Subject: Two-finger gripper for our teaching robot

Hello,

We build a human-size mobile manipulator for schools and university labs. Its arm needs a basic servo-driven two-finger gripper that students can command, take apart and repair. We expect to need 30 a year.

The arm is rated for 0.5 kg, so the hand must carry that. The usual load is a drinks bottle or cup 50 to 70 mm across. The tips must meet for small things, open to at least 150 mm, and close from wide open within half a second.

The wrist is a flat bar 40 mm wide. Two M4 screws come up through it on its centreline, 28.4 mm apart along the bar. Closed, and leaving out its leads, the hand must fit within 75 mm square seen from the tips, and stand no more than 160 mm above the bar. Please keep it under 180 g.

The arm offers 6 V, at most 16 W for the whole hand, and ordinary hobby-servo pulses on three-pin headers of 2.54 mm pitch. The robot works indoors, between 10 and 35 °C.

We are a small 3D-printing workshop. There is no money for moulds, and one person assembles each hand with ordinary hand tools. A student should be able to change a finger with the same tools. Parts and material should stay under 60 dollars a hand.

Regards,
Robot workshop

---

## What a half-kilo bottle asks of a finger

The worst attitude is the hand on its side, with the bottle lying across the lower finger. All 4.9 N then bears on that finger. If the tip curves inward and the bottle settles against it, a 70 mm bottle touches the finger about 58 mm from the pivot and a 50 mm one about 62 mm. The torque is 4.9 N x 62 mm = 0.30 N m.

The second case is a finger driven against something solid until its motor stalls. Students will do this, so the finger must survive it.

## Two servos, each turning a finger directly

Parallel jaws on slides would keep the tips square, but a 150 mm opening needs rails about that long, and I have 75 mm. Swinging fingers open wide from a narrow base.

One servo with a gear pair would save a motor. It would also share one motor's torque between two fingers and halve the squeeze. I use two servos, each with its finger on its own shaft. There are no gears to print, and each finger can be commanded alone.

The servo is a standard-size analogue HX5010 with two ball bearings: 0.64 N m at stall on 6 V, and 375 degrees a second. Hobby servos carry no continuous rating, so I count half of stall, 0.32 N m. The bottle asks slightly less; with a finger 5 mm longer it would ask slightly more, 4.9 N x 67 mm = 0.33 N m. Twice the torque at the same speed would take about twice the power, and two of these already draw 2 x 1.3 A x 6 V = 15.6 W at stall. Metal-geared servos typically weigh about 55 g against 39 g, which would put the hand over 180 g, and they cost more.

## Packing the servos into 75 mm

End to end, two servos with 53 mm flanges would take 106 mm. I stand them upright, side by side and back to front. Their cases are 20 mm wide with an 8.4 mm web between them, so the shafts are 28.4 mm apart.

If both shafts faced the same way, the fingers would be a left and a right. Back to front, one finger serves both sides after half a turn, and the workshop keeps one spare.

## A frame that locates the servos by two faces

The frame is an I standing on a channel. Each side of the I is an open bay, 41 mm high for the 40 mm case. The servo rests on the bay's floor and against the web, and these two faces put its shaft in line with the finger's far pivot. The spare 1 mm is at the roof, which prints over supports and hangs low and rough.

Four 3 x 12 screws for plastics hold each servo. Under the washer and the 2.5 mm flange, 9 mm goes into the frame, of which 6.2 mm is full thread.

The channel is 40.6 mm wide over the 40 mm bar. The bar bears on a 3 mm saddle under its roof, and two M4 brass inserts run through the saddle into the roof.

## A fork, because the load is off the shaft

A finger held only by its horn would put its side loads on the servo's short shaft. A pinch force at the far corner of the tip lies about 52 mm from the horn's face. So each finger is a fork, with a driven lobe on the horn and an idle lobe turning on a 4 mm sleeve behind the servo. A bearing there would add cost for a slow, light joint.

The sleeve is clamped to an ear of the frame by a 2.5 x 10 thread-forming screw. It is 5 mm long and the lobe is 3.2 mm thick, which leaves 0.9 mm at each side. I expect the stacked parts to stray by up to 0.8 mm, so the screw can be tightened hard without pinching the lobe.

## The driven leg takes the whole torque

The idle lobe turns freely, so all the servo's torque passes through one leg, 5 mm wide. At the plain leg's thickness of 4.8 mm its section modulus is 5 x 4.8² / 6 = 19.2 mm³, and the full stall torque there would give 640 / 19.2 = 33 MPa. I take PLA at about 45 MPa along its layers, which leaves too little for the twist of a load on one corner.

A rib on the inner face makes the leg 7 mm deep beside the window's corner. The modulus becomes 41 mm³ and the stress 16 MPa. With the tip loaded on its idle corner I estimate 24 MPa, still to be tested. The rib runs out 56 mm from the pivot, partway up the slots. Beyond it the plate is 2.5 mm thick. Three slots save weight. Each of the two bars between them carries a strip of soft rubber, 16 x 5 mm and 1 mm thick, where a bottle touches. Bare PLA would hold only about 0.3 kg upright.

Four M2 screws on a 14.5 mm circle join lobe and horn. If friction were lost, each would carry 640 / (4 x 7.25) = 22 N. Their heads are outside and their lock nuts inside, because the idle lobe would block a straight driver from within.

## Printing at thirty hands a year

Even a 3,000 dollar mould, spread over a year's 60 fingers, costs 50 dollars a finger. Frame and fingers are therefore printed in PLA, which is cheap and stiff and suits a room at 35 °C.

The finger is printed solid, lying on its driven side, so the layers follow the plate, the rib and the curved tip. Flat on its back, the tip would bend across its layers. The frame prints standing on its channel, so the faces that locate the servos are upright or face up. Supports come out through the open ends. Holes are drilled to size afterwards.

## Leads that stay out of the fingers' way

Both leads leave the servos at the top. One passes through its finger's root window and down outside; the other drops behind the frame and crosses over. They enter the same end of the channel and lie in dovetail grooves in the saddle, above the bar. Two nibs 4.3 mm apart grip each 4.5 mm lead against a tug. The leads are pressed in from below, so their plugs never pass through the frame.

## Assembly and changing a finger

The inserts are melted into the frame. On the bench the finger gets its two rubber strips, which have their own adhesive, and the horn is screwed to it, with the nuts held in the empty fork. The servo then goes between the lobes, its spline is pushed home, and the horn's centre screw goes in through a 5 mm hole in the lobe.

This unit slides sideways into its bay. Sleeve and pivot screw go in while the servo is still loose, so nothing is strained. One flange screw is slipped in behind the leg, the finger is swung 45 degrees open, and a straight driver reaches all four. One spline tooth is 14.4 degrees, so the closed position is trimmed in the arm's software. With the hand off the wrist, which frees the leads, a finger is changed by the same steps in reverse.

## Check against the brief

- **Payload 0.5 kg:** to be tested for a bottle, and missed in a flat pinch. A 50 mm bottle lying across one finger asks 4.9 N x 62 mm = 0.30 N m against 0.32. Any squeeze from the upper finger comes on top, so the arm's program must let that finger only rest on the bottle. As half of stall is only my guess at what the servo bears, that hold is still to be tested for heat. Held upright by friction alone, I estimate only 0.3 kg for bare fingers, at a friction of 0.3. So 0.5 kg needs a friction above 0.3 x 0.5 / 0.3 = 0.5 from the rubber strips. Soft rubber usually gives more on a dry bottle; it is to be tested with margin on wet ones. A flat pinch between the bare tips holds 2 x 0.3 x 3.8 N = 2.3 N, about 0.2 kg. For 0.5 kg the tips need a friction of 4.9 / (2 x 3.8) = 0.64, so a rubber facing that isn't in the model yet, or else the workshop must agree that heavier things are caged. Until then this miss stays open.
- **Bottles of 50 to 70 mm:** met for size. They touch 62 to 58 mm from the pivot, on rubber strips that run from 49 to 65 mm.
- **Tips meet, opening 150 mm:** met. They touch at about 7.6 degrees inward and stand about 194 mm apart at 90 degrees outward.
- **Closing in 0.5 s:** met by unloaded speed, 97.6 / 375 = 0.26 s; to be tested.
- **6 V, 16 W, servo pulses and headers:** met on voltage, pulses (0.7 to 2.3 ms at 50 Hz) and headers (three-way plugs, 2.54 mm pitch). Both servos stalled take 15.6 W at a nominal 1.3 A each; with so thin a margin that is to be tested.
- **75 mm square:** met, 58.5 x 65.4 mm over the screw heads.
- **160 mm above the bar:** met, about 135 mm.
- **180 g:** met by estimate, about 155 g, of which the servos are 78 g. This counts on a sparse infill in the frame; printed solid, the hand would pass 180 g, so the first one is to be weighed.
- **Wrist bar and screws:** met, a 40.6 mm channel over the 40 mm bar and M4 inserts 2 x 14.2 = 28.4 mm apart.
- **10 to 35 °C:** to be tested. PLA itself stands 35 °C, but a servo left stalled can soften the frame, and nothing in the hand senses that. The arm's program must limit how far and how long the fingers squeeze.
- **30 a year without moulds, hand tools, finger change:** met. 30 frames and 60 fingers are 90 prints a year, under two a week. Assembly takes a soldering iron, a drill, a cross driver, a 2 mm hexagon key and a 4 mm spanner; a finger change needs only the last three and a key or driver for the wrist's M4 screws.
- **60 dollars:** not costed. Standard servos, printed parts, one finger for both sides and plain far pivots serve it, but the whole parts list must be priced before release.

The thin plate is springy: I estimate that it sinks nearly 2 mm under the payload. There is no brake, so cutting the 6 V may drop the load. The arm's stop must therefore freeze the hand's pulses and leave its 6 V on, and someone must then take the load out soon, because a squeezing servo heats the frame. The arm must also set its load down before the battery runs flat.

How the arm's stop keeps the hand's 6 V on has still to be worked out with the workshop, and nothing in the model that follows does it. No hand should be released until the stop is put right, the flat pinch is settled, the parts are priced and the fingers have held the bottle, lying and upright, in their tests.

design.py (build123d, millimetres) builds the pieces and their assembly, and ends with product, the parts list, where each made piece names the folder of its shop programs. Its other words: bodies: what moves as one, the first standing still; joins: how the copies of a body hold; joints: a tree, each at 0 in the pose drawn; cables: drawn only; order: each copy with the way it comes from, and how far; show: about six seconds of the product at work; part_of: the larger machine; yearly: how many are made in a year; spec: the ratings, loads, sizes and flows of such a product; drives: what moves each axis; tools: tool points with their payload.

FILE: design.py
"""Two-finger gripper of the Multipurpose Mobile Manipulator: a printed frame, two printed fingers and two hobby servos."""

from math import acos, asin, atan2, degrees, hypot

from build123d import *


# Axes. Finger A is on the left; finger B and all that goes with it is the same, half a turn about Z.
AXIS_X, AXIS_Z = 14.2, 62
POSE_A, POSE_B = -2.5, 3  # degrees outward from upright
FULLY_IN, FULLY_OPEN = -45, 90  # a finger goes past the middle to squeeze, or to lean with the other
TIP_GAP = 0.3  # between the tips as a pinch begins

# Servo (standard size, HX5010), bought complete. Its X runs to the lead end and its Z along the shaft, from the bottom of the case.
CASE_L, CASE_W, CASE_H, CASE_R = 40, 20, 38, 1.5
CASE_X = -10  # middle of the case from the output shaft
CASE_END = CASE_X + CASE_L / 2
COVER_H, DECK_H, LEDGE_H, SHOULDER_H = 4.4, 24, 32, 33
SEAM_W, SEAM_DEPTH = 0.4, 0.2  # the two joints between the case's three shells
CROWN_FOOT_L, CROWN_L, CROWN_W, CROWN_SETBACK = 36, 31, 16.4, 2.5
TURRET_D, TURRET_TOP_D, TURRET_H = 13, 12, 39.1
FLANGE_L, FLANGE_W, FLANGE_T, FLANGE_H, FLANGE_R = 53, 19, 2.5, 27, 1.5
MOUNT_L, MOUNT_W, MOUNT_HOLE_D = 48, 10, 4.2
RIB_L, RIB_T, RIB_H = 5, 1.2, 1.5
LABEL_L, LABEL_W, LABEL_T, LABEL_X = 9.5, 14.5, 0.2, -18
CASE_SCREW_D, CASE_SCREW_L, CASE_SCREW_HEAD_D, CASE_SCREW_HEAD_H = 2, 28, 3.3, 1.3
CASE_SCREW_PITCH = (36, 15.2)
GROMMET_L, GROMMET_W, GROMMET_T, GROMMET_H = 6, 6.6, 3.8, 5.2
CORE_D = 1.5  # one core of the flat lead
LEAD_W = 3 * CORE_D
LEAD_PAD_X = 5  # where the cores end on the servo's board
SHAFT_D, JOURNAL_D, JOURNAL_H, SHAFT_PLAY = 6, 10, (28.5, 37), 0.05
SPLINE_D, SPLINE_ROOT_D, SPLINE_TEETH, SPLINE_H = 5.8, 5.3, 25, (39.3, 42.6)  # 25T servo spline

# Horn: the 25T disc that is sold for robot brackets, with four holes for M2 screws and a pilot ring on its face
HORN_D, HORN_T, HORN_FACE_H = 20.5, 2, 44.5
HORN_HUB_D, HORN_PILOT_D, HORN_PILOT_H = 9, 7.6, 0.8
HORN_SCREW_D, HORN_SCREW_L, HORN_SCREW_HEAD_D, HORN_SCREW_HEAD_H, HORN_SCREW_H = 2.6, 6, 4.5, 1.7, 43.6  # JIS B 1111 pan head
HORN_SCREW_FLOOR = HORN_SCREW_H - HORN_SCREW_L - 1

LOBE_SCREW_CIRCLE, LOBE_SCREWS = 14.5, 4
LOBE_SCREW_D, LOBE_SCREW_L, LOBE_SCREW_HEAD_D, LOBE_SCREW_HEAD_H = 2, 10, 4, 1.6
LOBE_HOLE_D = LOBE_SCREW_D + 0.1  # in lobe and horn alike
NUT_AF, NUT_H, NUT_HEX_H, NUT_COLLAR_D = 4, 2.2, 1.6, 3.8

# The pivot screw forms its own thread in the print, which keeps it from backing out
FORMING_D, FORMING_HEAD_D, FORMING_HEAD_H, FORMING_PITCH = 2.5, 5, 2.1, 1.1
FORMING_PILOT_D = 2.1
PIVOT_SCREW_L = 10
SLEEVE_D, SLEEVE_BORE, SLEEVE_L = 4, 2.7, 5
END_PLAY = 0.9  # each side of the idle lobe; servo, horn, frame, finger and sleeve together stray by 0.8 at worst

# Flange screws, with button heads
TAPPING_D, TAPPING_HEAD_D, TAPPING_HEAD_H, TAPPING_PITCH = 3, 5.7, 2, 1.1
TAPPING_RIM_H, TAPPING_FLAT_D, TAPPING_KEY, TAPPING_KEY_DEPTH, TAPPING_POINT = 0.4, 2.8, 2, 1.3, 2.4
TAPPING_L = 12  # over two diameters of full thread in the frame
WASHER_D, WASHER_T = 7, 0.5
PILOT_D, PILOT_DEPTH = 2.4, 11

# M4 heat-set inserts for the wrist's two screws
INSERT_THREAD, INSERT_L, INSERT_KNURL_D = 4, 6, 5.5
INSERT_MELT = 0.5  # the seat is so much under the knurl
INSERT_SEAT_D = INSERT_KNURL_D - INSERT_MELT
RELIEF_D, RELIEF_DEPTH = 4.2, 9  # takes the melt and the screw's tip; its step stops the insert flush

LEAD_IN, EDGE_BREAK = 0.4, 0.3
DRILL_POINT = 0.3  # of the diameter, at 118 degrees

# Frame
BASE_L, BASE_W, BASE_H = 58.5, 51, 20
CHANNEL_W, CHANNEL_H, CHANNEL_R = 40.6, 15, 1  # slips over a wrist bar 40 wide
SADDLE_L, SADDLE_T = 42, 3  # the bar bears on this pad under the roof, and the leads pass above the bar
SADDLE_Z = CHANNEL_H - SADDLE_T
GROOVE_Y, GROOVE_W, GROOVE_MOUTH = (9, -9), 5.6, 4  # a dovetail for each lead
NIB_D, NIB_GAP = 2, LEAD_W - 0.2  # two nibs in each groove grip the lead against a tug
BAND_L, BAND_T = 19.5, 0.8
UPRIGHT_W, UPRIGHT_T, UPRIGHT_TOP, ROOT_R = 46, 14.4, 80.5, 1
SERVO_PLAY = 0.4  # behind the servo
BAY_PLAY = 1  # over the servo: the bay's roof is printed on supports, and hangs low and rough
WEB_W = 2 * AXIS_X - CASE_W  # web and bay floor locate the servo's shaft on the pivot's axis
BAY_FLOOR = AXIS_Z + CASE_X - CASE_L / 2
BAY_H = CASE_L + BAY_PLAY  # takes a standard servo, 40 x 20
BAY_Z = BAY_FLOOR + BAY_H / 2
BAY_LEAD_IN = 1
SERVO_Y = FLANGE_H - UPRIGHT_T / 2  # the servo's bottom from the middle plane
EAR_T, EAR_R, EAR_BOSS_D = 4.2, 7, 8
EAR_Y, EAR_TOP = SERVO_Y + SERVO_PLAY, 72.4

# Finger. Its X runs from the axis to the tip, its Y outward and its Z along the shaft.
FINGER_W, FINGER_L, PLATE_T = 59.4, 85.5, 2.5
LEG_T, LEG_L, ROOT_L = 4.8, 22, 45
LEG_RIB_DEPTH, LEG_RIB_END, LEG_RIB_FLANK = 7, 56, 3
LOBE_R, LOBE_BLEND, ROOT_BLEND = 11.5, 7, 60
HORN_SEAT_Z = HORN_FACE_H - SERVO_Y
LOBE_T = FINGER_W / 2 - HORN_SEAT_Z
IDLE_LOBE_T, IDLE_RAMP = SLEEVE_L - 2 * END_PLAY, (12, 18)  # thinner, so that the servo gets in behind the horn
TIP_RISE, TIP_REACH, TIP_W, TIP_EDGE_R, TAPER_FROM = 19.5, 14.5, 54, 0.5, 55
WINDOW_W, WINDOW_TOP, WINDOW_R = FINGER_W - 2 * LOBE_T, 27, 7
SLOT_L, SLOT_W, SLOT_R, SLOT_X, SLOTS = 31, 13, 5, 50.5, 3
SLOT_PITCH = (WINDOW_W - SLOT_W) / (SLOTS - 1)
PAD_L, PAD_W, PAD_T, PAD_X = 16, 5, 1, 57  # soft rubber on the two bars between the slots, where a bottle touches
PADS = [(PAD_X, LOBE_R - PLATE_T, way * SLOT_PITCH / 2) for way in (1, -1)]
DRIVER_HOLE_D = HORN_SCREW_HEAD_D + 0.5
PIVOT_HOLE_D = 4.2
HORN_SEAT_D, HORN_SEAT_DEPTH = HORN_PILOT_D + 0.2, 1.4  # centres the horn
EAR_BOSS_Y = FINGER_W / 2 + END_PLAY - SLEEVE_L
TIP_IN = TIP_REACH - LOBE_R
CLOSED = -round(degrees(asin((AXIS_X - TIP_GAP / 2) / hypot(FINGER_L, TIP_IN)) - atan2(TIP_IN, FINGER_L)), 1)

# Three-way servo socket, 2.54 pitch
PLUG_L, PLUG_W, PLUG_T, PLUG_PITCH, PLUG_KEY = 14, 8, 2.7, 2.54, 0.5
PLUG_ENTRY, PLUG_ENTRY_W, PLUG_SOCKET, PLUG_SOCKET_W, PLUG_WINDOW = 4, 1.8, 6, 0.9, (1.5, 1, 1.6)
PLUG_A, PLUG_B = (-110, 62, 70), (-99.5, 25, 90)  # x, y and heading, lying on edge

ON_BASE = (Align.CENTER, Align.CENTER, Align.MIN)
UNDER_TOP = (Align.CENTER, Align.CENTER, Align.MAX)
HALF_TURN = Rot(0, 0, 180)
SIDES = (Location(), HALF_TURN)
MOUNTS = [(CASE_X + a * MOUNT_L / 2, b * MOUNT_W / 2) for a in (1, -1) for b in (1, -1)]
CORNERS = [(CASE_X + a * CASE_SCREW_PITCH[0] / 2, b * CASE_SCREW_PITCH[1] / 2) for a in (1, -1) for b in (1, -1)]
LOBE_HOLES = [Rot(0, 0, k * 360 / LOBE_SCREWS) * Pos(LOBE_SCREW_CIRCLE / 2, 0) for k in range(LOBE_SCREWS)]
SERVO_PLACES = [side * Plane((-AXIS_X, SERVO_Y, AXIS_Z), (0, 0, 1), (0, -1, 0)).location for side in SIDES]
# The mouths of the holes in finger and frame, with Z pointing out of the hole
HORN_MOUTH = Pos(0, 0, HORN_SEAT_Z) * Rot(180, 0, 0)
DRIVER_MOUTH = Pos(0, 0, FINGER_W / 2)
LOBE_MOUTHS = [hole * DRIVER_MOUTH for hole in LOBE_HOLES]
PIVOT_MOUTH = Pos(0, 0, -FINGER_W / 2) * Rot(180, 0, 0)
FLANGE_PILOTS = [servo * Pos(x, y, FLANGE_H) for servo in SERVO_PLACES for x, y in MOUNTS]
PIVOT_HOLES = [servo * Pos(0, 0, SERVO_Y - EAR_BOSS_Y) * Rot(180, 0, 0) for servo in SERVO_PLACES]
INSERT_HOLES = [side * Pos(-AXIS_X, 0, SADDLE_Z) * Rot(180, 0, 0) for side in SIDES]


def level(z):
    return Plane.XY.offset(z)


def polar(radius, angle):
    return Vector(radius, 0).rotate(Axis.Z, angle)


def make_frame():
    with BuildPart() as frame:
        # Channel that straddles the wrist
        with BuildSketch(Plane.YZ) as section:
            Rectangle(BASE_W, BASE_H, align=(Align.CENTER, Align.MIN))
            Rectangle(CHANNEL_W, CHANNEL_H, align=(Align.CENTER, Align.MIN), mode=Mode.SUBTRACT)
            feet, roof, deck = section.vertices().group_by(Axis.Y)
            fillet(roof + deck, CHANNEL_R)
            chamfer(section.vertices().group_by(Axis.Y)[0].sort_by(Axis.X)[1:3], 2 * LEAD_IN)
        extrude(amount=BASE_L / 2, both=True)
        chamfer([edge for face in frame.faces().filter_by(Axis.X) for edge in face.edges()], LEAD_IN)
        # Saddle for the wrist bar. Each lead is tucked into a groove, which the bar then closes
        with BuildSketch(Plane.YZ):
            with Locations((0, SADDLE_Z)):
                Rectangle(CHANNEL_W, SADDLE_T, align=(Align.CENTER, Align.MIN))
            with Locations(*[(y, 0) for y in GROOVE_Y]):
                Polygon((-GROOVE_MOUTH / 2, SADDLE_Z), (GROOVE_MOUTH / 2, SADDLE_Z), (GROOVE_W / 2, CHANNEL_H), (-GROOVE_W / 2, CHANNEL_H),
                        align=None, mode=Mode.SUBTRACT)
        extrude(amount=SADDLE_L / 2, both=True)
        with Locations(*[(0, y + way * (NIB_GAP + NIB_D) / 2, SADDLE_Z) for y in GROOVE_Y for way in (1, -1)]):
            Cylinder(NIB_D / 2, SADDLE_T, align=ON_BASE)
        # A low band down the middle of each wall
        with BuildSketch(Plane.YZ):
            wall = BASE_W / 2
            Polygon((wall, 0), (wall + BAND_T, 0), (wall + BAND_T, BASE_H - CHANNEL_R - BAND_T), (wall, BASE_H - CHANNEL_R), align=None)
            mirror(about=Plane.YZ)
        extrude(amount=BAND_L / 2, both=True)
        # Upright: an I with a servo bay open to each side
        with BuildSketch(Plane.XZ) as upright:
            with Locations((0, BASE_H)):
                Rectangle(UPRIGHT_W, UPRIGHT_TOP - BASE_H, align=(Align.CENTER, Align.MIN))
            with Locations(*[(way * (WEB_W + UPRIGHT_W) / 2, BAY_Z) for way in (1, -1)]):
                Rectangle(UPRIGHT_W, BAY_H, mode=Mode.SUBTRACT)
            chamfer([v for v in upright.vertices() if abs(v.X) > WEB_W and abs(v.Y - BAY_Z) < BAY_H / 2 + 1], BAY_LEAD_IN)
        extrude(amount=UPRIGHT_T / 2, both=True)
        chamfer(frame.faces().sort_by(Axis.Z)[-1].edges(), LEAD_IN)
        deck = frame.faces().filter_by(Axis.Z).filter_by_position(Axis.Z, BASE_H - 0.1, BASE_H + 0.1)[0]
        fillet(deck.inner_wires()[0].edges(), ROOT_R)
        # An arm beside each servo carries the pivot ear round behind its bottom cover
        for side in SIDES:
            behind = Plane(side * Plane((-AXIS_X, 0, AXIS_Z), (1, 0, 0), (0, 1, 0)).location)
            top = AXIS_Z - EAR_TOP
            with BuildSketch(behind.offset(UPRIGHT_T / 2)):
                with Locations((AXIS_X, top)):
                    Rectangle(WEB_W / 2, EAR_R - top, align=(Align.MAX, Align.MIN))
            extrude(amount=EAR_Y - UPRIGHT_T / 2)
            with BuildSketch(behind.offset(EAR_Y)):
                root = (AXIS_X - WEB_W / 2, top)
                touch = polar(EAR_R, degrees(atan2(top, root[0]) - acos(EAR_R / hypot(*root))))
                Polygon((0, EAR_R), touch, root, (AXIS_X, top), (AXIS_X, EAR_R), align=None)
                Circle(EAR_R)
            extrude(amount=EAR_T)
            with BuildSketch(behind.offset(EAR_Y)):
                Circle(EAR_BOSS_D / 2)
            extrude(amount=EAR_BOSS_Y - EAR_Y)
        bosses = frame.edges().filter_by(GeomType.CIRCLE).filter_by(lambda edge: abs(abs(edge.arc_center.Y) - EAR_BOSS_Y) < 0.01)
        chamfer(bosses, LEAD_IN)
        # Pilots for the flange and pivot screws, and stepped seats for the wrist inserts
        with Locations(*FLANGE_PILOTS):
            CounterSinkHole(PILOT_D / 2, PILOT_D / 2 + LEAD_IN, PILOT_DEPTH, 90)
        with Locations(*PIVOT_HOLES):
            CounterSinkHole(FORMING_PILOT_D / 2, SLEEVE_BORE / 2, EAR_BOSS_Y - SERVO_Y, 90)
        with Locations(*INSERT_HOLES):
            CounterSinkHole(INSERT_SEAT_D / 2, INSERT_SEAT_D / 2 + LEAD_IN, INSERT_L, 90)
            Hole(RELIEF_D / 2, RELIEF_DEPTH)
            with Locations((0, 0, -RELIEF_DEPTH)):
                Cone(0, RELIEF_D / 2, DRILL_POINT * RELIEF_D, align=UNDER_TOP, mode=Mode.SUBTRACT)
    return frame.part


def make_finger():
    straight, inside = FINGER_L - TIP_RISE, LOBE_R - PLATE_T
    with BuildPart() as finger:
        # One section from edge to edge: lobe, leg, straight plate and a tip that curves inward on a quarter ellipse
        with BuildSketch() as outline:
            with Locations((straight, -TIP_IN)):
                Ellipse(TIP_RISE, TIP_REACH)
                Ellipse(TIP_RISE - PLATE_T, TIP_REACH - PLATE_T, mode=Mode.SUBTRACT)
                Rectangle(FINGER_L, FINGER_L, align=Align.MIN, mode=Mode.INTERSECT)
            Polygon((0, LOBE_R - LEG_T), (LEG_L, LOBE_R - LEG_T), (ROOT_L, inside), (straight, inside), (straight, LOBE_R), (0, LOBE_R), align=None)
            Circle(LOBE_R)
            fillet(outline.vertices().sort_by_distance((LOBE_R, LOBE_R - LEG_T))[0], LOBE_BLEND)
            fillet([outline.vertices().sort_by_distance(knee)[0] for knee in ((LEG_L, LOBE_R - LEG_T), (ROOT_L, inside))], ROOT_BLEND)
            fillet(outline.vertices().sort_by(Axis.X)[-2:], TIP_EDGE_R)
        extrude(amount=FINGER_W / 2, both=True)
        # The rib along the driven edge. Its flank slopes into the bar between window and slots
        crest = Vector(LEG_RIB_END - LEG_L, LEG_RIB_DEPTH - PLATE_T).normalized()
        root = LOBE_R - LEG_RIB_DEPTH - LEG_L * crest.Y / crest.X
        with BuildSketch(level(HORN_SEAT_Z)) as rib:
            Polygon((0, root), (LEG_RIB_END, inside), (straight, inside), (straight, LOBE_R), (0, LOBE_R), align=None)
            Circle(LOBE_R)
            fillet(rib.vertices().sort_by_distance((LOBE_R, root))[0], LOBE_BLEND)
            fillet(rib.vertices().sort_by_distance((LEG_RIB_END, inside))[0], ROOT_BLEND)
        extrude(amount=LOBE_T)
        with BuildSketch(Plane.YZ), Locations((root, HORN_SEAT_Z)):
            Polygon((0, 0), (LEG_RIB_FLANK, -LEG_RIB_FLANK), (LEG_RIB_FLANK, 0), align=None)
        extrude(amount=ROOT_L, dir=crest)
        chamfer([edge for k in (0, -1) for edge in finger.faces().sort_by(Axis.Z)[k].edges()], EDGE_BREAK)
        # The sides draw in toward the tip
        with BuildSketch(Plane.XZ):
            with BuildLine():
                TangentArc((TAPER_FROM, FINGER_W / 2), (FINGER_L, TIP_W / 2), tangent=(1, 0))
                Polyline((FINGER_L, TIP_W / 2), (FINGER_L + 1, TIP_W / 2), (FINGER_L + 1, FINGER_W), (TAPER_FROM, FINGER_W), (TAPER_FROM, FINGER_W / 2))
            make_face()
            mirror(about=Plane.XZ)
        extrude(amount=2 * LOBE_R, both=True, mode=Mode.SUBTRACT)
        # The root window leaves the two legs; three slots lighten the plate
        with BuildSketch(Plane.XZ):
            RectangleRounded(2 * WINDOW_TOP, WINDOW_W, WINDOW_R)
            with Locations((SLOT_X, 0)), GridLocations(0, SLOT_PITCH, 1, SLOTS):
                RectangleRounded(SLOT_L, SLOT_W, SLOT_R)
            lobe = IDLE_LOBE_T - FINGER_W / 2
            Polygon((-WINDOW_TOP, lobe), (IDLE_RAMP[0], lobe), (IDLE_RAMP[1], -WINDOW_W / 2), (-WINDOW_TOP, -WINDOW_W / 2), align=None)
        extrude(amount=2 * LOBE_R, both=True, mode=Mode.SUBTRACT)
        # Driven lobe: the way in for the horn screw, the horn's seat, and four screw holes
        with Locations(DRIVER_MOUTH):
            CounterSinkHole(DRIVER_HOLE_D / 2, DRIVER_HOLE_D / 2 + EDGE_BREAK, LOBE_T, 90)
        with Locations(HORN_MOUTH):
            Hole(HORN_SEAT_D / 2, HORN_SEAT_DEPTH)
            Cone(HORN_SEAT_D / 2, HORN_SEAT_D / 2 + EDGE_BREAK, EDGE_BREAK, align=UNDER_TOP, mode=Mode.SUBTRACT)
        with Locations(*LOBE_MOUTHS):
            CounterSinkHole(LOBE_HOLE_D / 2, LOBE_HOLE_D / 2 + EDGE_BREAK, LOBE_T, 90)
        with Locations(PIVOT_MOUTH):
            CounterSinkHole(PIVOT_HOLE_D / 2, PIVOT_HOLE_D / 2 + EDGE_BREAK, LOBE_T, 90)
    return finger.part


def make_grip_pad():
    """The origin is the middle of the face that sticks to the finger."""
    with BuildPart() as pad:
        Box(PAD_L, PAD_T, PAD_W, align=(Align.CENTER, Align.MAX, Align.CENTER))
    return pad.part


def spline_outline():
    corners = [polar((SPLINE_ROOT_D if k % 2 else SPLINE_D) / 2, k * 180 / SPLINE_TEETH) for k in range(2 * SPLINE_TEETH)]
    return level(SPLINE_H[0]) * Face(Wire.make_polygon(corners))


def case_outline(z, inset=0.0):
    """The case's section at height z."""
    with BuildSketch(level(z)) as outline, Locations((CASE_X, 0)):
        RectangleRounded(CASE_L - 2 * inset, CASE_W - 2 * inset, CASE_R - inset)
    return outline.sketch


def span(heights):
    return heights[1] - heights[0]


def disc(diameter, heights, x=0.0, y=0.0):
    return Solid.make_cylinder(diameter / 2, span(heights), Plane((x, y, heights[0])))


def make_servo_case():
    with BuildPart() as case:
        extrude(case_outline(0), LEDGE_H)
        chamfer(case.faces().sort_by(Axis.Z)[0].edges(), LEAD_IN)
        # Seams of the bottom cover and the top shell
        for z in (COVER_H, DECK_H):
            extrude(case_outline(z) - case_outline(z, SEAM_DEPTH), SEAM_W / 2, both=True, mode=Mode.SUBTRACT)
        # Sloping crown over the gears, with the turret round the shaft
        with BuildSketch(level(LEDGE_H)), Locations((CASE_END - CROWN_FOOT_L / 2, 0)):
            RectangleRounded(CROWN_FOOT_L, CASE_W, CASE_R)
        extrude(amount=SHOULDER_H - LEDGE_H)
        with BuildSketch(level(SHOULDER_H)), Locations((CASE_END - CROWN_FOOT_L / 2, 0)):
            RectangleRounded(CROWN_FOOT_L, CASE_W, CASE_R)
        with BuildSketch(level(CASE_H)), Locations((CASE_END - CROWN_SETBACK - CROWN_L / 2, 0)):
            RectangleRounded(CROWN_L, CROWN_W, CASE_R)
        loft(ruled=True)
        with Locations((0, 0, CASE_H)):
            Cone(TURRET_D / 2, TURRET_TOP_D / 2, TURRET_H - CASE_H, align=ON_BASE)
        with Locations((LABEL_X, 0, CASE_H)):
            Box(LABEL_L, LABEL_W, LABEL_T, align=UNDER_TOP, mode=Mode.SUBTRACT)
        # Flanges with their ribs
        with BuildSketch(level(FLANGE_H)):
            with Locations((CASE_X, 0)):
                RectangleRounded(FLANGE_L, FLANGE_W, FLANGE_R)
            with Locations(*MOUNTS):
                Circle(MOUNT_HOLE_D / 2, mode=Mode.SUBTRACT)
        extrude(amount=FLANGE_T)
        with BuildSketch(Plane.XZ), Locations((CASE_X, FLANGE_H + FLANGE_T)):
            Trapezoid(CASE_L + 2 * RIB_L, RIB_H, degrees(atan2(RIB_H, RIB_L)), align=(Align.CENTER, Align.MIN))
        extrude(amount=RIB_T / 2, both=True)
        # Grommet, with the way of the lead to the pads of the servo's board
        with BuildSketch(Plane.YZ.offset(CASE_END - 2 * SEAM_DEPTH)), Locations((0, GROMMET_H)):
            RectangleRounded(GROMMET_W, GROMMET_T, 0.8)
        extrude(amount=GROMMET_L + 2 * SEAM_DEPTH, taper=2)
        with BuildSketch(Plane.YZ.offset(LEAD_PAD_X)), Locations((0, GROMMET_H)):
            SlotOverall(LEAD_W + 0.1, CORE_D + 0.1)
        extrude(amount=CASE_END + GROMMET_L, mode=Mode.SUBTRACT)
        # Room for the output, and the sunk corner screws
        add(disc(JOURNAL_D + SHAFT_PLAY, (JOURNAL_H[0] - SHAFT_PLAY, JOURNAL_H[1] + SHAFT_PLAY)), mode=Mode.SUBTRACT)
        add(disc(SHAFT_D + SHAFT_PLAY, (JOURNAL_H[1], TURRET_H)), mode=Mode.SUBTRACT)
        for x, y in CORNERS:
            add([disc(CASE_SCREW_D, (0, LEDGE_H - 1), x, y), disc(CASE_SCREW_HEAD_D + 0.2, (0, CASE_SCREW_HEAD_H), x, y)], mode=Mode.SUBTRACT)
    return case.part


def make_servo_output():
    with BuildPart() as output:
        add([disc(JOURNAL_D, JOURNAL_H), disc(SHAFT_D, (JOURNAL_H[1], SPLINE_H[0]))])
        extrude(spline_outline(), span(SPLINE_H))
        with Locations(level(SPLINE_H[1])):
            CounterSinkHole(HORN_SCREW_D / 2, HORN_SCREW_D / 2 + EDGE_BREAK, SPLINE_H[1] - HORN_SCREW_FLOOR, 90)
    return output.part


def make_servo_plug():
    with BuildPart() as plug:
        # Two chamfered edges key it in its header
        with BuildSketch(Plane.YZ) as section:
            Rectangle(PLUG_T, PLUG_W)
            chamfer(section.vertices().group_by(Axis.X)[-1], PLUG_KEY)
        extrude(amount=PLUG_L)
        ways = [k * PLUG_PITCH for k in (-1, 0, 1)]
        with Locations(*[(PLUG_ENTRY / 2, 0, z) for z in ways]):
            Box(PLUG_ENTRY, PLUG_ENTRY_W, PLUG_ENTRY_W, mode=Mode.SUBTRACT)
        with Locations(*[(PLUG_L - PLUG_SOCKET / 2, 0, z) for z in ways]):
            Box(PLUG_SOCKET, PLUG_SOCKET_W, PLUG_SOCKET_W, mode=Mode.SUBTRACT)
        # Windows of the contacts' latches
        with Locations(*[(PLUG_L / 2, -PLUG_T / 2, z) for z in ways]):
            Box(*PLUG_WINDOW, mode=Mode.SUBTRACT)
    return plug.part


def make_horn():
    mouth, back, top = SPLINE_H[0] + 0.1, HORN_FACE_H - HORN_T, HORN_FACE_H + HORN_PILOT_H
    with BuildPart() as horn:
        add([disc(HORN_D, (back, HORN_FACE_H)), disc(HORN_HUB_D, (mouth, back)), disc(HORN_PILOT_D, (HORN_FACE_H, top))])
        chamfer(horn.faces().sort_by(Axis.Z)[-1].edges(), EDGE_BREAK)
        extrude(spline_outline(), span(SPLINE_H), mode=Mode.SUBTRACT)
        with Locations(level(mouth)):
            Cone(SPLINE_D / 2 + EDGE_BREAK, SPLINE_D / 2 - EDGE_BREAK, 2 * EDGE_BREAK, align=ON_BASE, mode=Mode.SUBTRACT)
        with Locations(level(top)):
            CounterBoreHole(HORN_SCREW_D / 2 + 0.1, HORN_SCREW_HEAD_D / 2 + 0.3, top - HORN_SCREW_H)
            with Locations(*LOBE_HOLES):
                Hole(LOBE_HOLE_D / 2)
    return horn.part


def pan_head_screw(diameter, length, head_d, head_h):
    """With a cross recess; the origin is the face that bears on the work."""
    taper = 0.15 * diameter
    with BuildPart() as screw:
        with BuildSketch(Plane.XZ):
            with BuildLine():
                Polyline((0.3 * head_d, head_h), (0, head_h), (0, -length), (diameter / 2 - taper, -length), (diameter / 2, taper - length),
                         (diameter / 2, 0), (head_d / 2, 0), (head_d / 2, 0.45 * head_h))
                RadiusArc((head_d / 2, 0.45 * head_h), (0.3 * head_d, head_h), -0.7 * head_h)
            make_face()
        revolve(axis=Axis.Z)
        for plane in (Plane.XZ, Plane.YZ):
            with BuildSketch(plane):
                Polygon((-0.27 * head_d, head_h), (-0.1 * head_d, 0.35 * head_h), (0.1 * head_d, 0.35 * head_h), (0.27 * head_d, head_h), align=None)
            extrude(amount=0.06 * head_d, both=True, mode=Mode.SUBTRACT)
    return screw.part


def make_case_screw():
    return pan_head_screw(CASE_SCREW_D, CASE_SCREW_L, CASE_SCREW_HEAD_D, CASE_SCREW_HEAD_H)


def make_horn_screw():
    return pan_head_screw(HORN_SCREW_D, HORN_SCREW_L, HORN_SCREW_HEAD_D, HORN_SCREW_HEAD_H)


def make_lobe_screw():
    return pan_head_screw(LOBE_SCREW_D, LOBE_SCREW_L, LOBE_SCREW_HEAD_D, LOBE_SCREW_HEAD_H)


def make_lobe_nut():
    with BuildPart() as nut:
        with BuildSketch():
            RegularPolygon(NUT_AF / 2, 6, major_radius=False)
        extrude(amount=NUT_HEX_H)
        # The collar that holds the nylon ring
        Cylinder(NUT_COLLAR_D / 2, NUT_H, align=ON_BASE)
        chamfer(nut.faces().sort_by(Axis.Z)[-1].edges(), EDGE_BREAK)
        Hole(LOBE_SCREW_D / 2)
    return nut.part


def make_flange_screw():
    """The origin is the face of the captive washer, which takes up some of the length."""
    tip, top = WASHER_T - TAPPING_L, WASHER_T + TAPPING_HEAD_H
    rim, flat = (TAPPING_HEAD_D / 2, WASHER_T + TAPPING_RIM_H), (TAPPING_FLAT_D / 2, top)
    with BuildPart() as screw:
        with BuildSketch(Plane.XZ):
            with BuildLine():
                Polyline(flat, (0, top), (0, tip), (0.1 * TAPPING_D, tip), (TAPPING_D / 2, tip + TAPPING_POINT), (TAPPING_D / 2, 0),
                         (WASHER_D / 2, 0), (WASHER_D / 2, WASHER_T), (TAPPING_HEAD_D / 2, WASHER_T), rim)
                RadiusArc(rim, flat, -TAPPING_HEAD_D / 2)
            make_face()
        revolve(axis=Axis.Z)
        with BuildSketch(level(top)):
            RegularPolygon(TAPPING_KEY / 2, 6, major_radius=False)
        extrude(amount=-TAPPING_KEY_DEPTH, mode=Mode.SUBTRACT)
    return screw.part


def make_pivot_screw():
    return pan_head_screw(FORMING_D, PIVOT_SCREW_L, FORMING_HEAD_D, FORMING_HEAD_H)


def make_pivot_sleeve():
    with BuildPart() as sleeve:
        Cylinder(SLEEVE_D / 2, SLEEVE_L, align=ON_BASE)
        chamfer(sleeve.edges().filter_by(GeomType.CIRCLE), 0.1)
        Hole(SLEEVE_BORE / 2)
    return sleeve.part


def make_wrist_insert():
    with BuildPart() as insert:
        # The core alone: the knurl round it lies in the melted wall of the seat
        Cylinder(INSERT_SEAT_D / 2, INSERT_L, align=UNDER_TOP)
        Hole(INSERT_THREAD / 2)
    return insert.part


FINGER_PLACES = [servo * Rot(0, 0, pose) for servo, pose in zip(SERVO_PLACES, (POSE_A, POSE_B))]
PLUG_PLACES = [Pos(x, y, PLUG_W / 2) * Rot(0, 0, heading) for x, y, heading in (PLUG_A, PLUG_B)]

# The run of each flat lead between grommet and plug: a point of its red core, and the way from brown to yellow there.
# Where a finger can swing past, the lead keeps well inside the root window. Under the roof it lies in its groove, above the wrist bar.
IN_GROOVE = [[(k * SADDLE_L / 4, y, CHANNEL_H - CORE_D) for k in range(2, -3, -1)] for y in GROOVE_Y]
LEAD_A = [((-16, 15.8, 82.5), (8, 4, 3)), ((-20.6, 18.5, 84.3), (3, 8, 2)), ((-24.5, 20, 82), (2, 9, 0)), ((-26.5, 20, 74), (0, 1, 0)),
          ((-26.2, 20, 56), (0, 1, 0)), ((-24, 23, 46.5), (4, 9, 3)), ((-15, 25, 43), (0, 1, 0)), ((0, 25.5, 42.5), (0, 3, -1)),
          ((19.5, 25, 39.5), (-1, 2, -2)), ((31, 21.5, 31.5), (-1, 2, -1)), ((35.5, 17, 23), (-1, 2, -1)), ((33.5, 13, 15.5), (-1, 4, 0)),
          ((27, 9.8, 13.5), (0, 1, 0)), *((point, (0, 1, 0)) for point in IN_GROOVE[0]), ((-28.5, 9, 13.4), (0, 1, 0)),
          ((-35, 9, 8.5), (0, 1, 0)), ((-43, 8, 2.8), (0, 1, 1)), ((-56, 1, 2.8), (0, 0, 1)), ((-68, -6.5, 4), (0, 0, 1)),
          ((-78, -8.5, 6), (0, 0, 1)), ((-88, -2.5, 7.5), (0, 0, 1)), ((-100, 10.5, 7.5), (0, 0, 1)), ((-109.5, 28, 4.5), (0, 0, 1)),
          ((-111, 47, 2.5), (0, 0, 1))]
LEAD_B = [((16.7, -14.5, 83), (-5, -4, 6)), ((22.5, -12.3, 84), (3, -7, 4)), ((28.3, -5.5, 79.5), (1, -6, -6)), ((32.5, 3.5, 72.5), (0, -1, -1)),
          ((35.5, 10, 65), (0, -3, -1)), ((37, 12, 54), (1, -4, 0)), ((38, 10, 41.5), (1, -2, 0)), ((38.5, 6, 31), (1, -2, 0)),
          ((37, 4, 23), (1, -2, 0)), ((32.5, 1, 15.8), (1, -2, 0)), ((28, -4, 13.6), (2, -2, 0)), ((24.5, -7.8, 13.5), (1, -2, 0)),
          *((point, (0, -1, 0)) for point in IN_GROOVE[1]), ((-28.5, -9, 13.4), (0, -1, 0)),
          ((-35, -9, 8.5), (0, -1, 0)), ((-43, -9, 3), (0, -1, 1)), ((-54, -11, 2.5), (0, 0, 1)), ((-68.5, -14, 2.4), (0, 0, 1)), ((-81, -13, 2.4), (0, 0, 1)),
          ((-91, -7, 2.4), (0, 0, 1)), ((-97, 4, 2.4), (0, 0, 1)), ((-99.5, 15, 3), (0, 0, 1))]


def spot(place, x=0.0, y=0.0, z=0.0):
    return [round(v, 3) for v in (place * Pos(x, y, z)).position]


def heading(place, x=0.0, y=0.0, z=0.0):
    return [round(v, 3) for v in ((place * Pos(x, y, z)).position - place.position).normalized()]


def lead(servo, run, plug):
    """Brown (ground), red (6 V) and yellow (pulses), from the pads of the servo's board to the contacts of its plug."""
    middle = [Vector(spot(servo, CASE_END + GROMMET_L, 0, GROMMET_H)), *(Vector(point) for point, _ in run), plug.position]
    cores = []
    for k, colour in ((-1, "#5a2f1c"), (0, "#c8321e"), (1, "#f0b428")):
        through = [["frame", spot(servo, x, -k * CORE_D, GROMMET_H), heading(servo, x=1)] for x in (LEAD_PAD_X, CASE_END + GROMMET_L)]
        for before, point, after, (_, across) in zip(middle, middle[1:], middle[2:], run):
            way = ((point - before).normalized() + (after - point).normalized()).normalized()
            across = (Vector(across) - way * way.dot(Vector(across))).normalized()
            through.append(["frame", spot(Pos(point + across * k * CORE_D)), heading(Location(), *way)])
        through += [["frame", spot(plug, x, 0, k * PLUG_PITCH), heading(plug, x=1)] for x in (0, PLUG_ENTRY)]
        cores.append({"d": CORE_D, "finish": f"{colour} plastic", "through": through})
    return cores


if __name__ == "__main__":
    frame, finger, grip_pad = make_frame(), make_finger(), make_grip_pad()
    case, output, case_screw, plug = make_servo_case(), make_servo_output(), make_case_screw(), make_servo_plug()
    horn, horn_screw, lobe_screw, lobe_nut = make_horn(), make_horn_screw(), make_lobe_screw(), make_lobe_nut()
    flange_screw, pivot_screw, sleeve, wrist_insert = make_flange_screw(), make_pivot_screw(), make_pivot_sleeve(), make_wrist_insert()
    assembly = Compound(children=[
        Location() * frame,  # Frame-1
        *[place * Pos(0, 0, SERVO_Y) * finger for place in FINGER_PLACES],  # Finger
        *[place * Pos(0, 0, SERVO_Y) * Pos(*pad) * grip_pad for place in FINGER_PLACES for pad in PADS],  # Grip pad
        *[place * horn for place in FINGER_PLACES],  # Horn
        *[place * Pos(0, 0, HORN_SCREW_H) * horn_screw for place in FINGER_PLACES],  # Horn screw
        *[place * Pos(0, 0, SERVO_Y) * mouth * lobe_screw for place in FINGER_PLACES for mouth in LOBE_MOUTHS],  # Lobe screw
        *[place * Pos(0, 0, SERVO_Y - HORN_T) * hole * HORN_MOUTH * lobe_nut for place in FINGER_PLACES for hole in LOBE_HOLES],  # Lobe nut
        *[place * sleeve for place in PIVOT_HOLES],  # Pivot sleeve
        *[place * Pos(0, 0, SLEEVE_L) * pivot_screw for place in PIVOT_HOLES],  # Pivot screw
        *[place * Pos(0, 0, FLANGE_T) * flange_screw for place in FLANGE_PILOTS],  # Flange screw
        *[place * wrist_insert for place in INSERT_HOLES],  # Wrist insert
        *[servo * case for servo in SERVO_PLACES],  # Servo case
        *[place * output for place in FINGER_PLACES],  # Servo output
        *[servo * Pos(x, y, CASE_SCREW_HEAD_H) * Rot(180, 0, 0) * case_screw for servo in SERVO_PLACES for x, y in CORNERS],  # Servo case screw
        *[place * plug for place in PLUG_PLACES],  # Servo plug
    ])

RED, BLACK = "#d01c14 plastic", "#1e1c20 plastic"
SERVO = "hobby servo HX5010, standard size, 6 V 1.3 A, twin bearing"  # 39 g with its four case screws
# A hobby servo has no rated torque: half of stall, which it bears for minutes at a time, stands for it
STALL_TORQUE, RATED_TORQUE, SPEED = 0.64, 0.32, 375
PAYLOAD = 0.5
CAGE = (62, LOBE_R - PLATE_T, SERVO_Y)
TIP = (FINGER_L - PLATE_T / 2, -TIP_IN, SERVO_Y)
FINGER_LOADS = [(PAYLOAD * 9.81, CAGE), (1000 * STALL_TORQUE / TIP[0], TIP)]
HANDS = list(zip((1, 2), "AB", SERVO_PLACES, (POSE_A, POSE_B)))


def copies(name, n, count):
    """The copies of a piece that belong to side n."""
    return [f"{name}-{(n - 1) * count + k + 1}" for k in range(count)]


def thread(male, diameter, pitch, start, end):
    return {"male": male, "d": diameter, "pitch": pitch, "from": [0, 0, start], "to": [0, 0, end]}


def joint(side, servo, pose):
    """Positive opens the finger. It goes fully in only when the other finger has leant out as far."""
    return {"name": f"finger {side}", "type": "hinge", "on": "frame", "moves": f"finger {side}", "at": spot(servo, z=FLANGE_H), "axis": heading(servo, z=1),
            "range": [FULLY_IN - pose, FULLY_OPEN - pose],
            "after": {f"finger {other}": -FULLY_IN - other_pose for _, other, _, other_pose in HANDS if other != side}}


def moves(servo, *steps):
    """A way out, given as straight moves along the servo's axes."""
    return [[round(a - b, 3) for a, b in zip(spot(servo, *step), spot(servo))] for step in steps]


def side_steps(n, side, servo):
    """Finger, horn and servo are joined on the bench, and go into the frame as one."""
    front, back = heading(servo, z=1), heading(servo, z=-1)
    behind_leg, *in_the_open = copies("Flange screw", n, len(MOUNTS))
    return [
        {"group": f"side {side}", "steps": [
            {"put": [f"Finger-{n}"]},
            {"put": copies("Grip pad", n, len(PADS)), "from": heading(FINGER_PLACES[n - 1], y=-1), "travel": 10},
            # The horn centres on its pilot ring, and is turned until its holes meet the lobe's
            {"put": [f"Horn-{n}"], "path": moves(servo, (0, 0, -5), (-30, 0, 0))},
            # A straight driver turns each screw from outside, while its nut is held in the empty fork. At 0.04 N m over the nut's own drag
            # each clamps with 100 N, and the four carry the stall torque by friction
            {"put": copies("Lobe screw", n, LOBE_SCREWS), "from": front, "travel": 15},
            {"put": copies("Lobe nut", n, LOBE_SCREWS), "from": back, "travel": 10},
            # The spline is pushed home with the servo at mid-travel and the finger 22 degrees open; what its pitch leaves is trimmed in the host
            {"put": [f"Servo case-{n}", f"Servo output-{n}", *copies("Servo case screw", n, len(CORNERS))], "path": moves(servo, (0, 0, -4), (-40, 0, 0))},
            # The horn screw goes in last, through the lobe's middle hole
            {"put": [f"Horn screw-{n}"], "from": front, "travel": 15}]},
        # Along the bay's floor until the case meets the web. The pivot goes in while the servo is still loose, so nothing is strained
        {"put": [f"@side {side}"], "from": heading(servo, y=1), "travel": 40},
        {"put": [f"Pivot sleeve-{n}"], "from": back, "travel": 10},
        {"put": [f"Pivot screw-{n}"], "from": back, "travel": 15},
        # One flange screw is slipped in behind the leg; the finger is then swung 45 degrees open, and a straight driver reaches all four
        {"put": [behind_leg], "path": moves(servo, (0, 0, TAPPING_L - WASHER_T + 0.2), (6, -5, 0))},
        {"put": in_the_open, "from": front, "travel": 20},
    ]


def fingers_at(a, b, seconds):
    return {"move": {"finger A": round(a - POSE_A, 1), "finger B": round(b - POSE_B, 1)}, "seconds": seconds}


product = {
    "name": "Two-finger servo gripper of the Multipurpose Mobile Manipulator Mk II",
    "yearly": 30,
    "part_of": "mobile manipulator",
    "pieces": {
        "Frame": {"folder": "frame", "material": "PLA", "finish": RED},
        "Finger": {"folder": "finger", "material": "PLA", "finish": RED},
        "Grip pad": {"bought": f"soft rubber strip with adhesive back, {PAD_T} thick, cut to {PAD_L} x {PAD_W}", "material": "rubber",
                     "finish": BLACK, "grams": 0.1},
        "Servo case": {"bought": SERVO, "material": "ABS", "finish": BLACK, "grams": 33.7},
        "Servo output": {"bought": SERVO, "material": "PA6-GF30", "finish": "#3a3a3e plastic", "grams": 2.5,
                         "threads": [thread(False, HORN_SCREW_D, 0.45, SPLINE_H[1], HORN_SCREW_FLOOR)]},
        "Servo case screw": {"bought": SERVO, "material": "steel", "finish": "zinc steel", "grams": 0.7},
        "Servo plug": {"bought": "three-way socket plug of the servo lead, 2.54 pitch, 3 A", "material": "PA6", "finish": "#2a2826 plastic", "grams": 0.5},
        "Horn": {"bought": f"round servo horn {HORN_D} mm, 25T spline, four {LOBE_HOLE_D} holes on a {LOBE_SCREW_CIRCLE} circle",
                 "material": "acetal (POM)", "finish": BLACK, "grams": 1.2},
        "Horn screw": {"bought": f"servo horn screw M{HORN_SCREW_D} x {HORN_SCREW_L}, pan head", "material": "steel", "finish": "zinc steel", "grams": 0.5,
                       "threads": [thread(True, HORN_SCREW_D, 0.45, 0, -HORN_SCREW_L)]},
        "Lobe screw": {"bought": f"ISO7045 M{LOBE_SCREW_D}x{LOBE_SCREW_L}"},
        "Lobe nut": {"bought": f"ISO10511 M{LOBE_SCREW_D}"},
        "Pivot screw": {"bought": f"thread-forming screw for plastics {FORMING_D} x {PIVOT_SCREW_L}, pan head, cross recess", "material": "steel",
                        "finish": "zinc steel", "grams": 0.6, "threads": [thread(True, FORMING_D, -FORMING_PITCH, 0, -PIVOT_SCREW_L)]},
        "Pivot sleeve": {"bought": f"spacer sleeve {SLEEVE_BORE} x {SLEEVE_D} x {SLEEVE_L}, nickel-plated", "material": "brass", "finish": "steel", "grams": 0.3},
        "Flange screw": {"bought": f"button head tapping screw for plastics {TAPPING_D} x {TAPPING_L}, hexagon socket, with captive washer {WASHER_D}",
                         "material": "steel", "finish": "steel", "grams": 1.0, "threads": [thread(True, TAPPING_D, -TAPPING_PITCH, 0, WASHER_T - TAPPING_L)]},
        "Wrist insert": {"bought": "INSERT M4x6"},
    },
    "bodies": {"frame": ["Frame-1"],
               **{f"finger {side}": [f"Finger-{n}", *copies("Grip pad", n, len(PADS)), f"Horn-{n}", f"Horn screw-{n}", f"Servo output-{n}",
                                     *copies("Lobe screw", n, LOBE_SCREWS), *copies("Lobe nut", n, LOBE_SCREWS)] for n, side, *_ in HANDS}},
    # The knurled inserts are melted into the frame with a hot tip, not pressed in cold. The pads hold by their own adhesive
    "joins": [*[[f"Wrist insert-{n}", "Frame-1", "press"] for n in (1, 2)],
              *[[pad, f"Finger-{n}", "glue"] for n in (1, 2) for pad in copies("Grip pad", n, len(PADS))]],
    "joints": [joint(side, servo, pose) for _, side, servo, pose in HANDS],
    "drives": [{"joint": f"finger {side}", "by": [f"Servo case-{n}", f"Servo output-{n}"], "rated": RATED_TORQUE, "peak": STALL_TORQUE, "speed": SPEED, "brake": False}
               for n, side, *_ in HANDS],
    "tools": [{"on": f"Finger-{n}", "at": spot(place, *CAGE), "payload_kg": PAYLOAD} for n, place in zip((1, 2), FINGER_PLACES)],
    # Supply: one rail of 6 V, through the red and brown cores of each lead.
    # It needs a 3 A regulator in the host, behind its 12 V batteries, and a 3 A fuse against a short
    # Each servo takes about 1.3 A at stall; cores of 25 AWG and its plug's 3 A contacts bear that.
    # Servo A and servo B: each has its motor, H-bridge, potentiometer and position loop inside its case.
    # Command: pulses of 0.7 to 2.3 ms at 50 Hz from the host's microcontroller, on the yellow cores.
    # The fingers are springy: sent about 2 degrees past contact at the tip they give the rated torque, and 4.5 stall the servo.
    # Nothing in the hand senses a stall, whose heat would soften the frame: the host's program limits how far and how long they squeeze
    # The hand has no brake, fan or stop button: cutting the 6 V rail stops it, and it may then drop its load.
    "cables": [*lead(SERVO_PLACES[0], LEAD_A, PLUG_PLACES[0]), *lead(SERVO_PLACES[1], LEAD_B, PLUG_PLACES[1])],
    "order": [
        {"put": ["Frame-1"]},
        {"put": ["Wrist insert-1", "Wrist insert-2"], "from": [0, 0, -1], "travel": 25},
        *(step for n, side, servo, _ in HANDS for step in side_steps(n, side, servo)),
        {"put": ["Servo plug-1", "Servo plug-2"], "from": [0, 0, 1], "travel": 10},
    ],
    "show": [fingers_at(80, 80, 1.3), fingers_at(12, 12, 1.2), fingers_at(CLOSED, CLOSED, 0.7),
             fingers_at(55, CLOSED, 0.9), fingers_at(-30, 50, 1.1), fingers_at(POSE_A, POSE_B, 0.8)],
    "spec": {"grams": 155, "volts": 6, "watts": 16,
             "loads": [{"on": f"Finger-{n}", "newtons": round(newtons, 1), "way": heading(place, y=1), "at": spot(place, *point)}
                       for n, place in zip((1, 2), FINGER_PLACES) for newtons, point in FINGER_LOADS]},
}
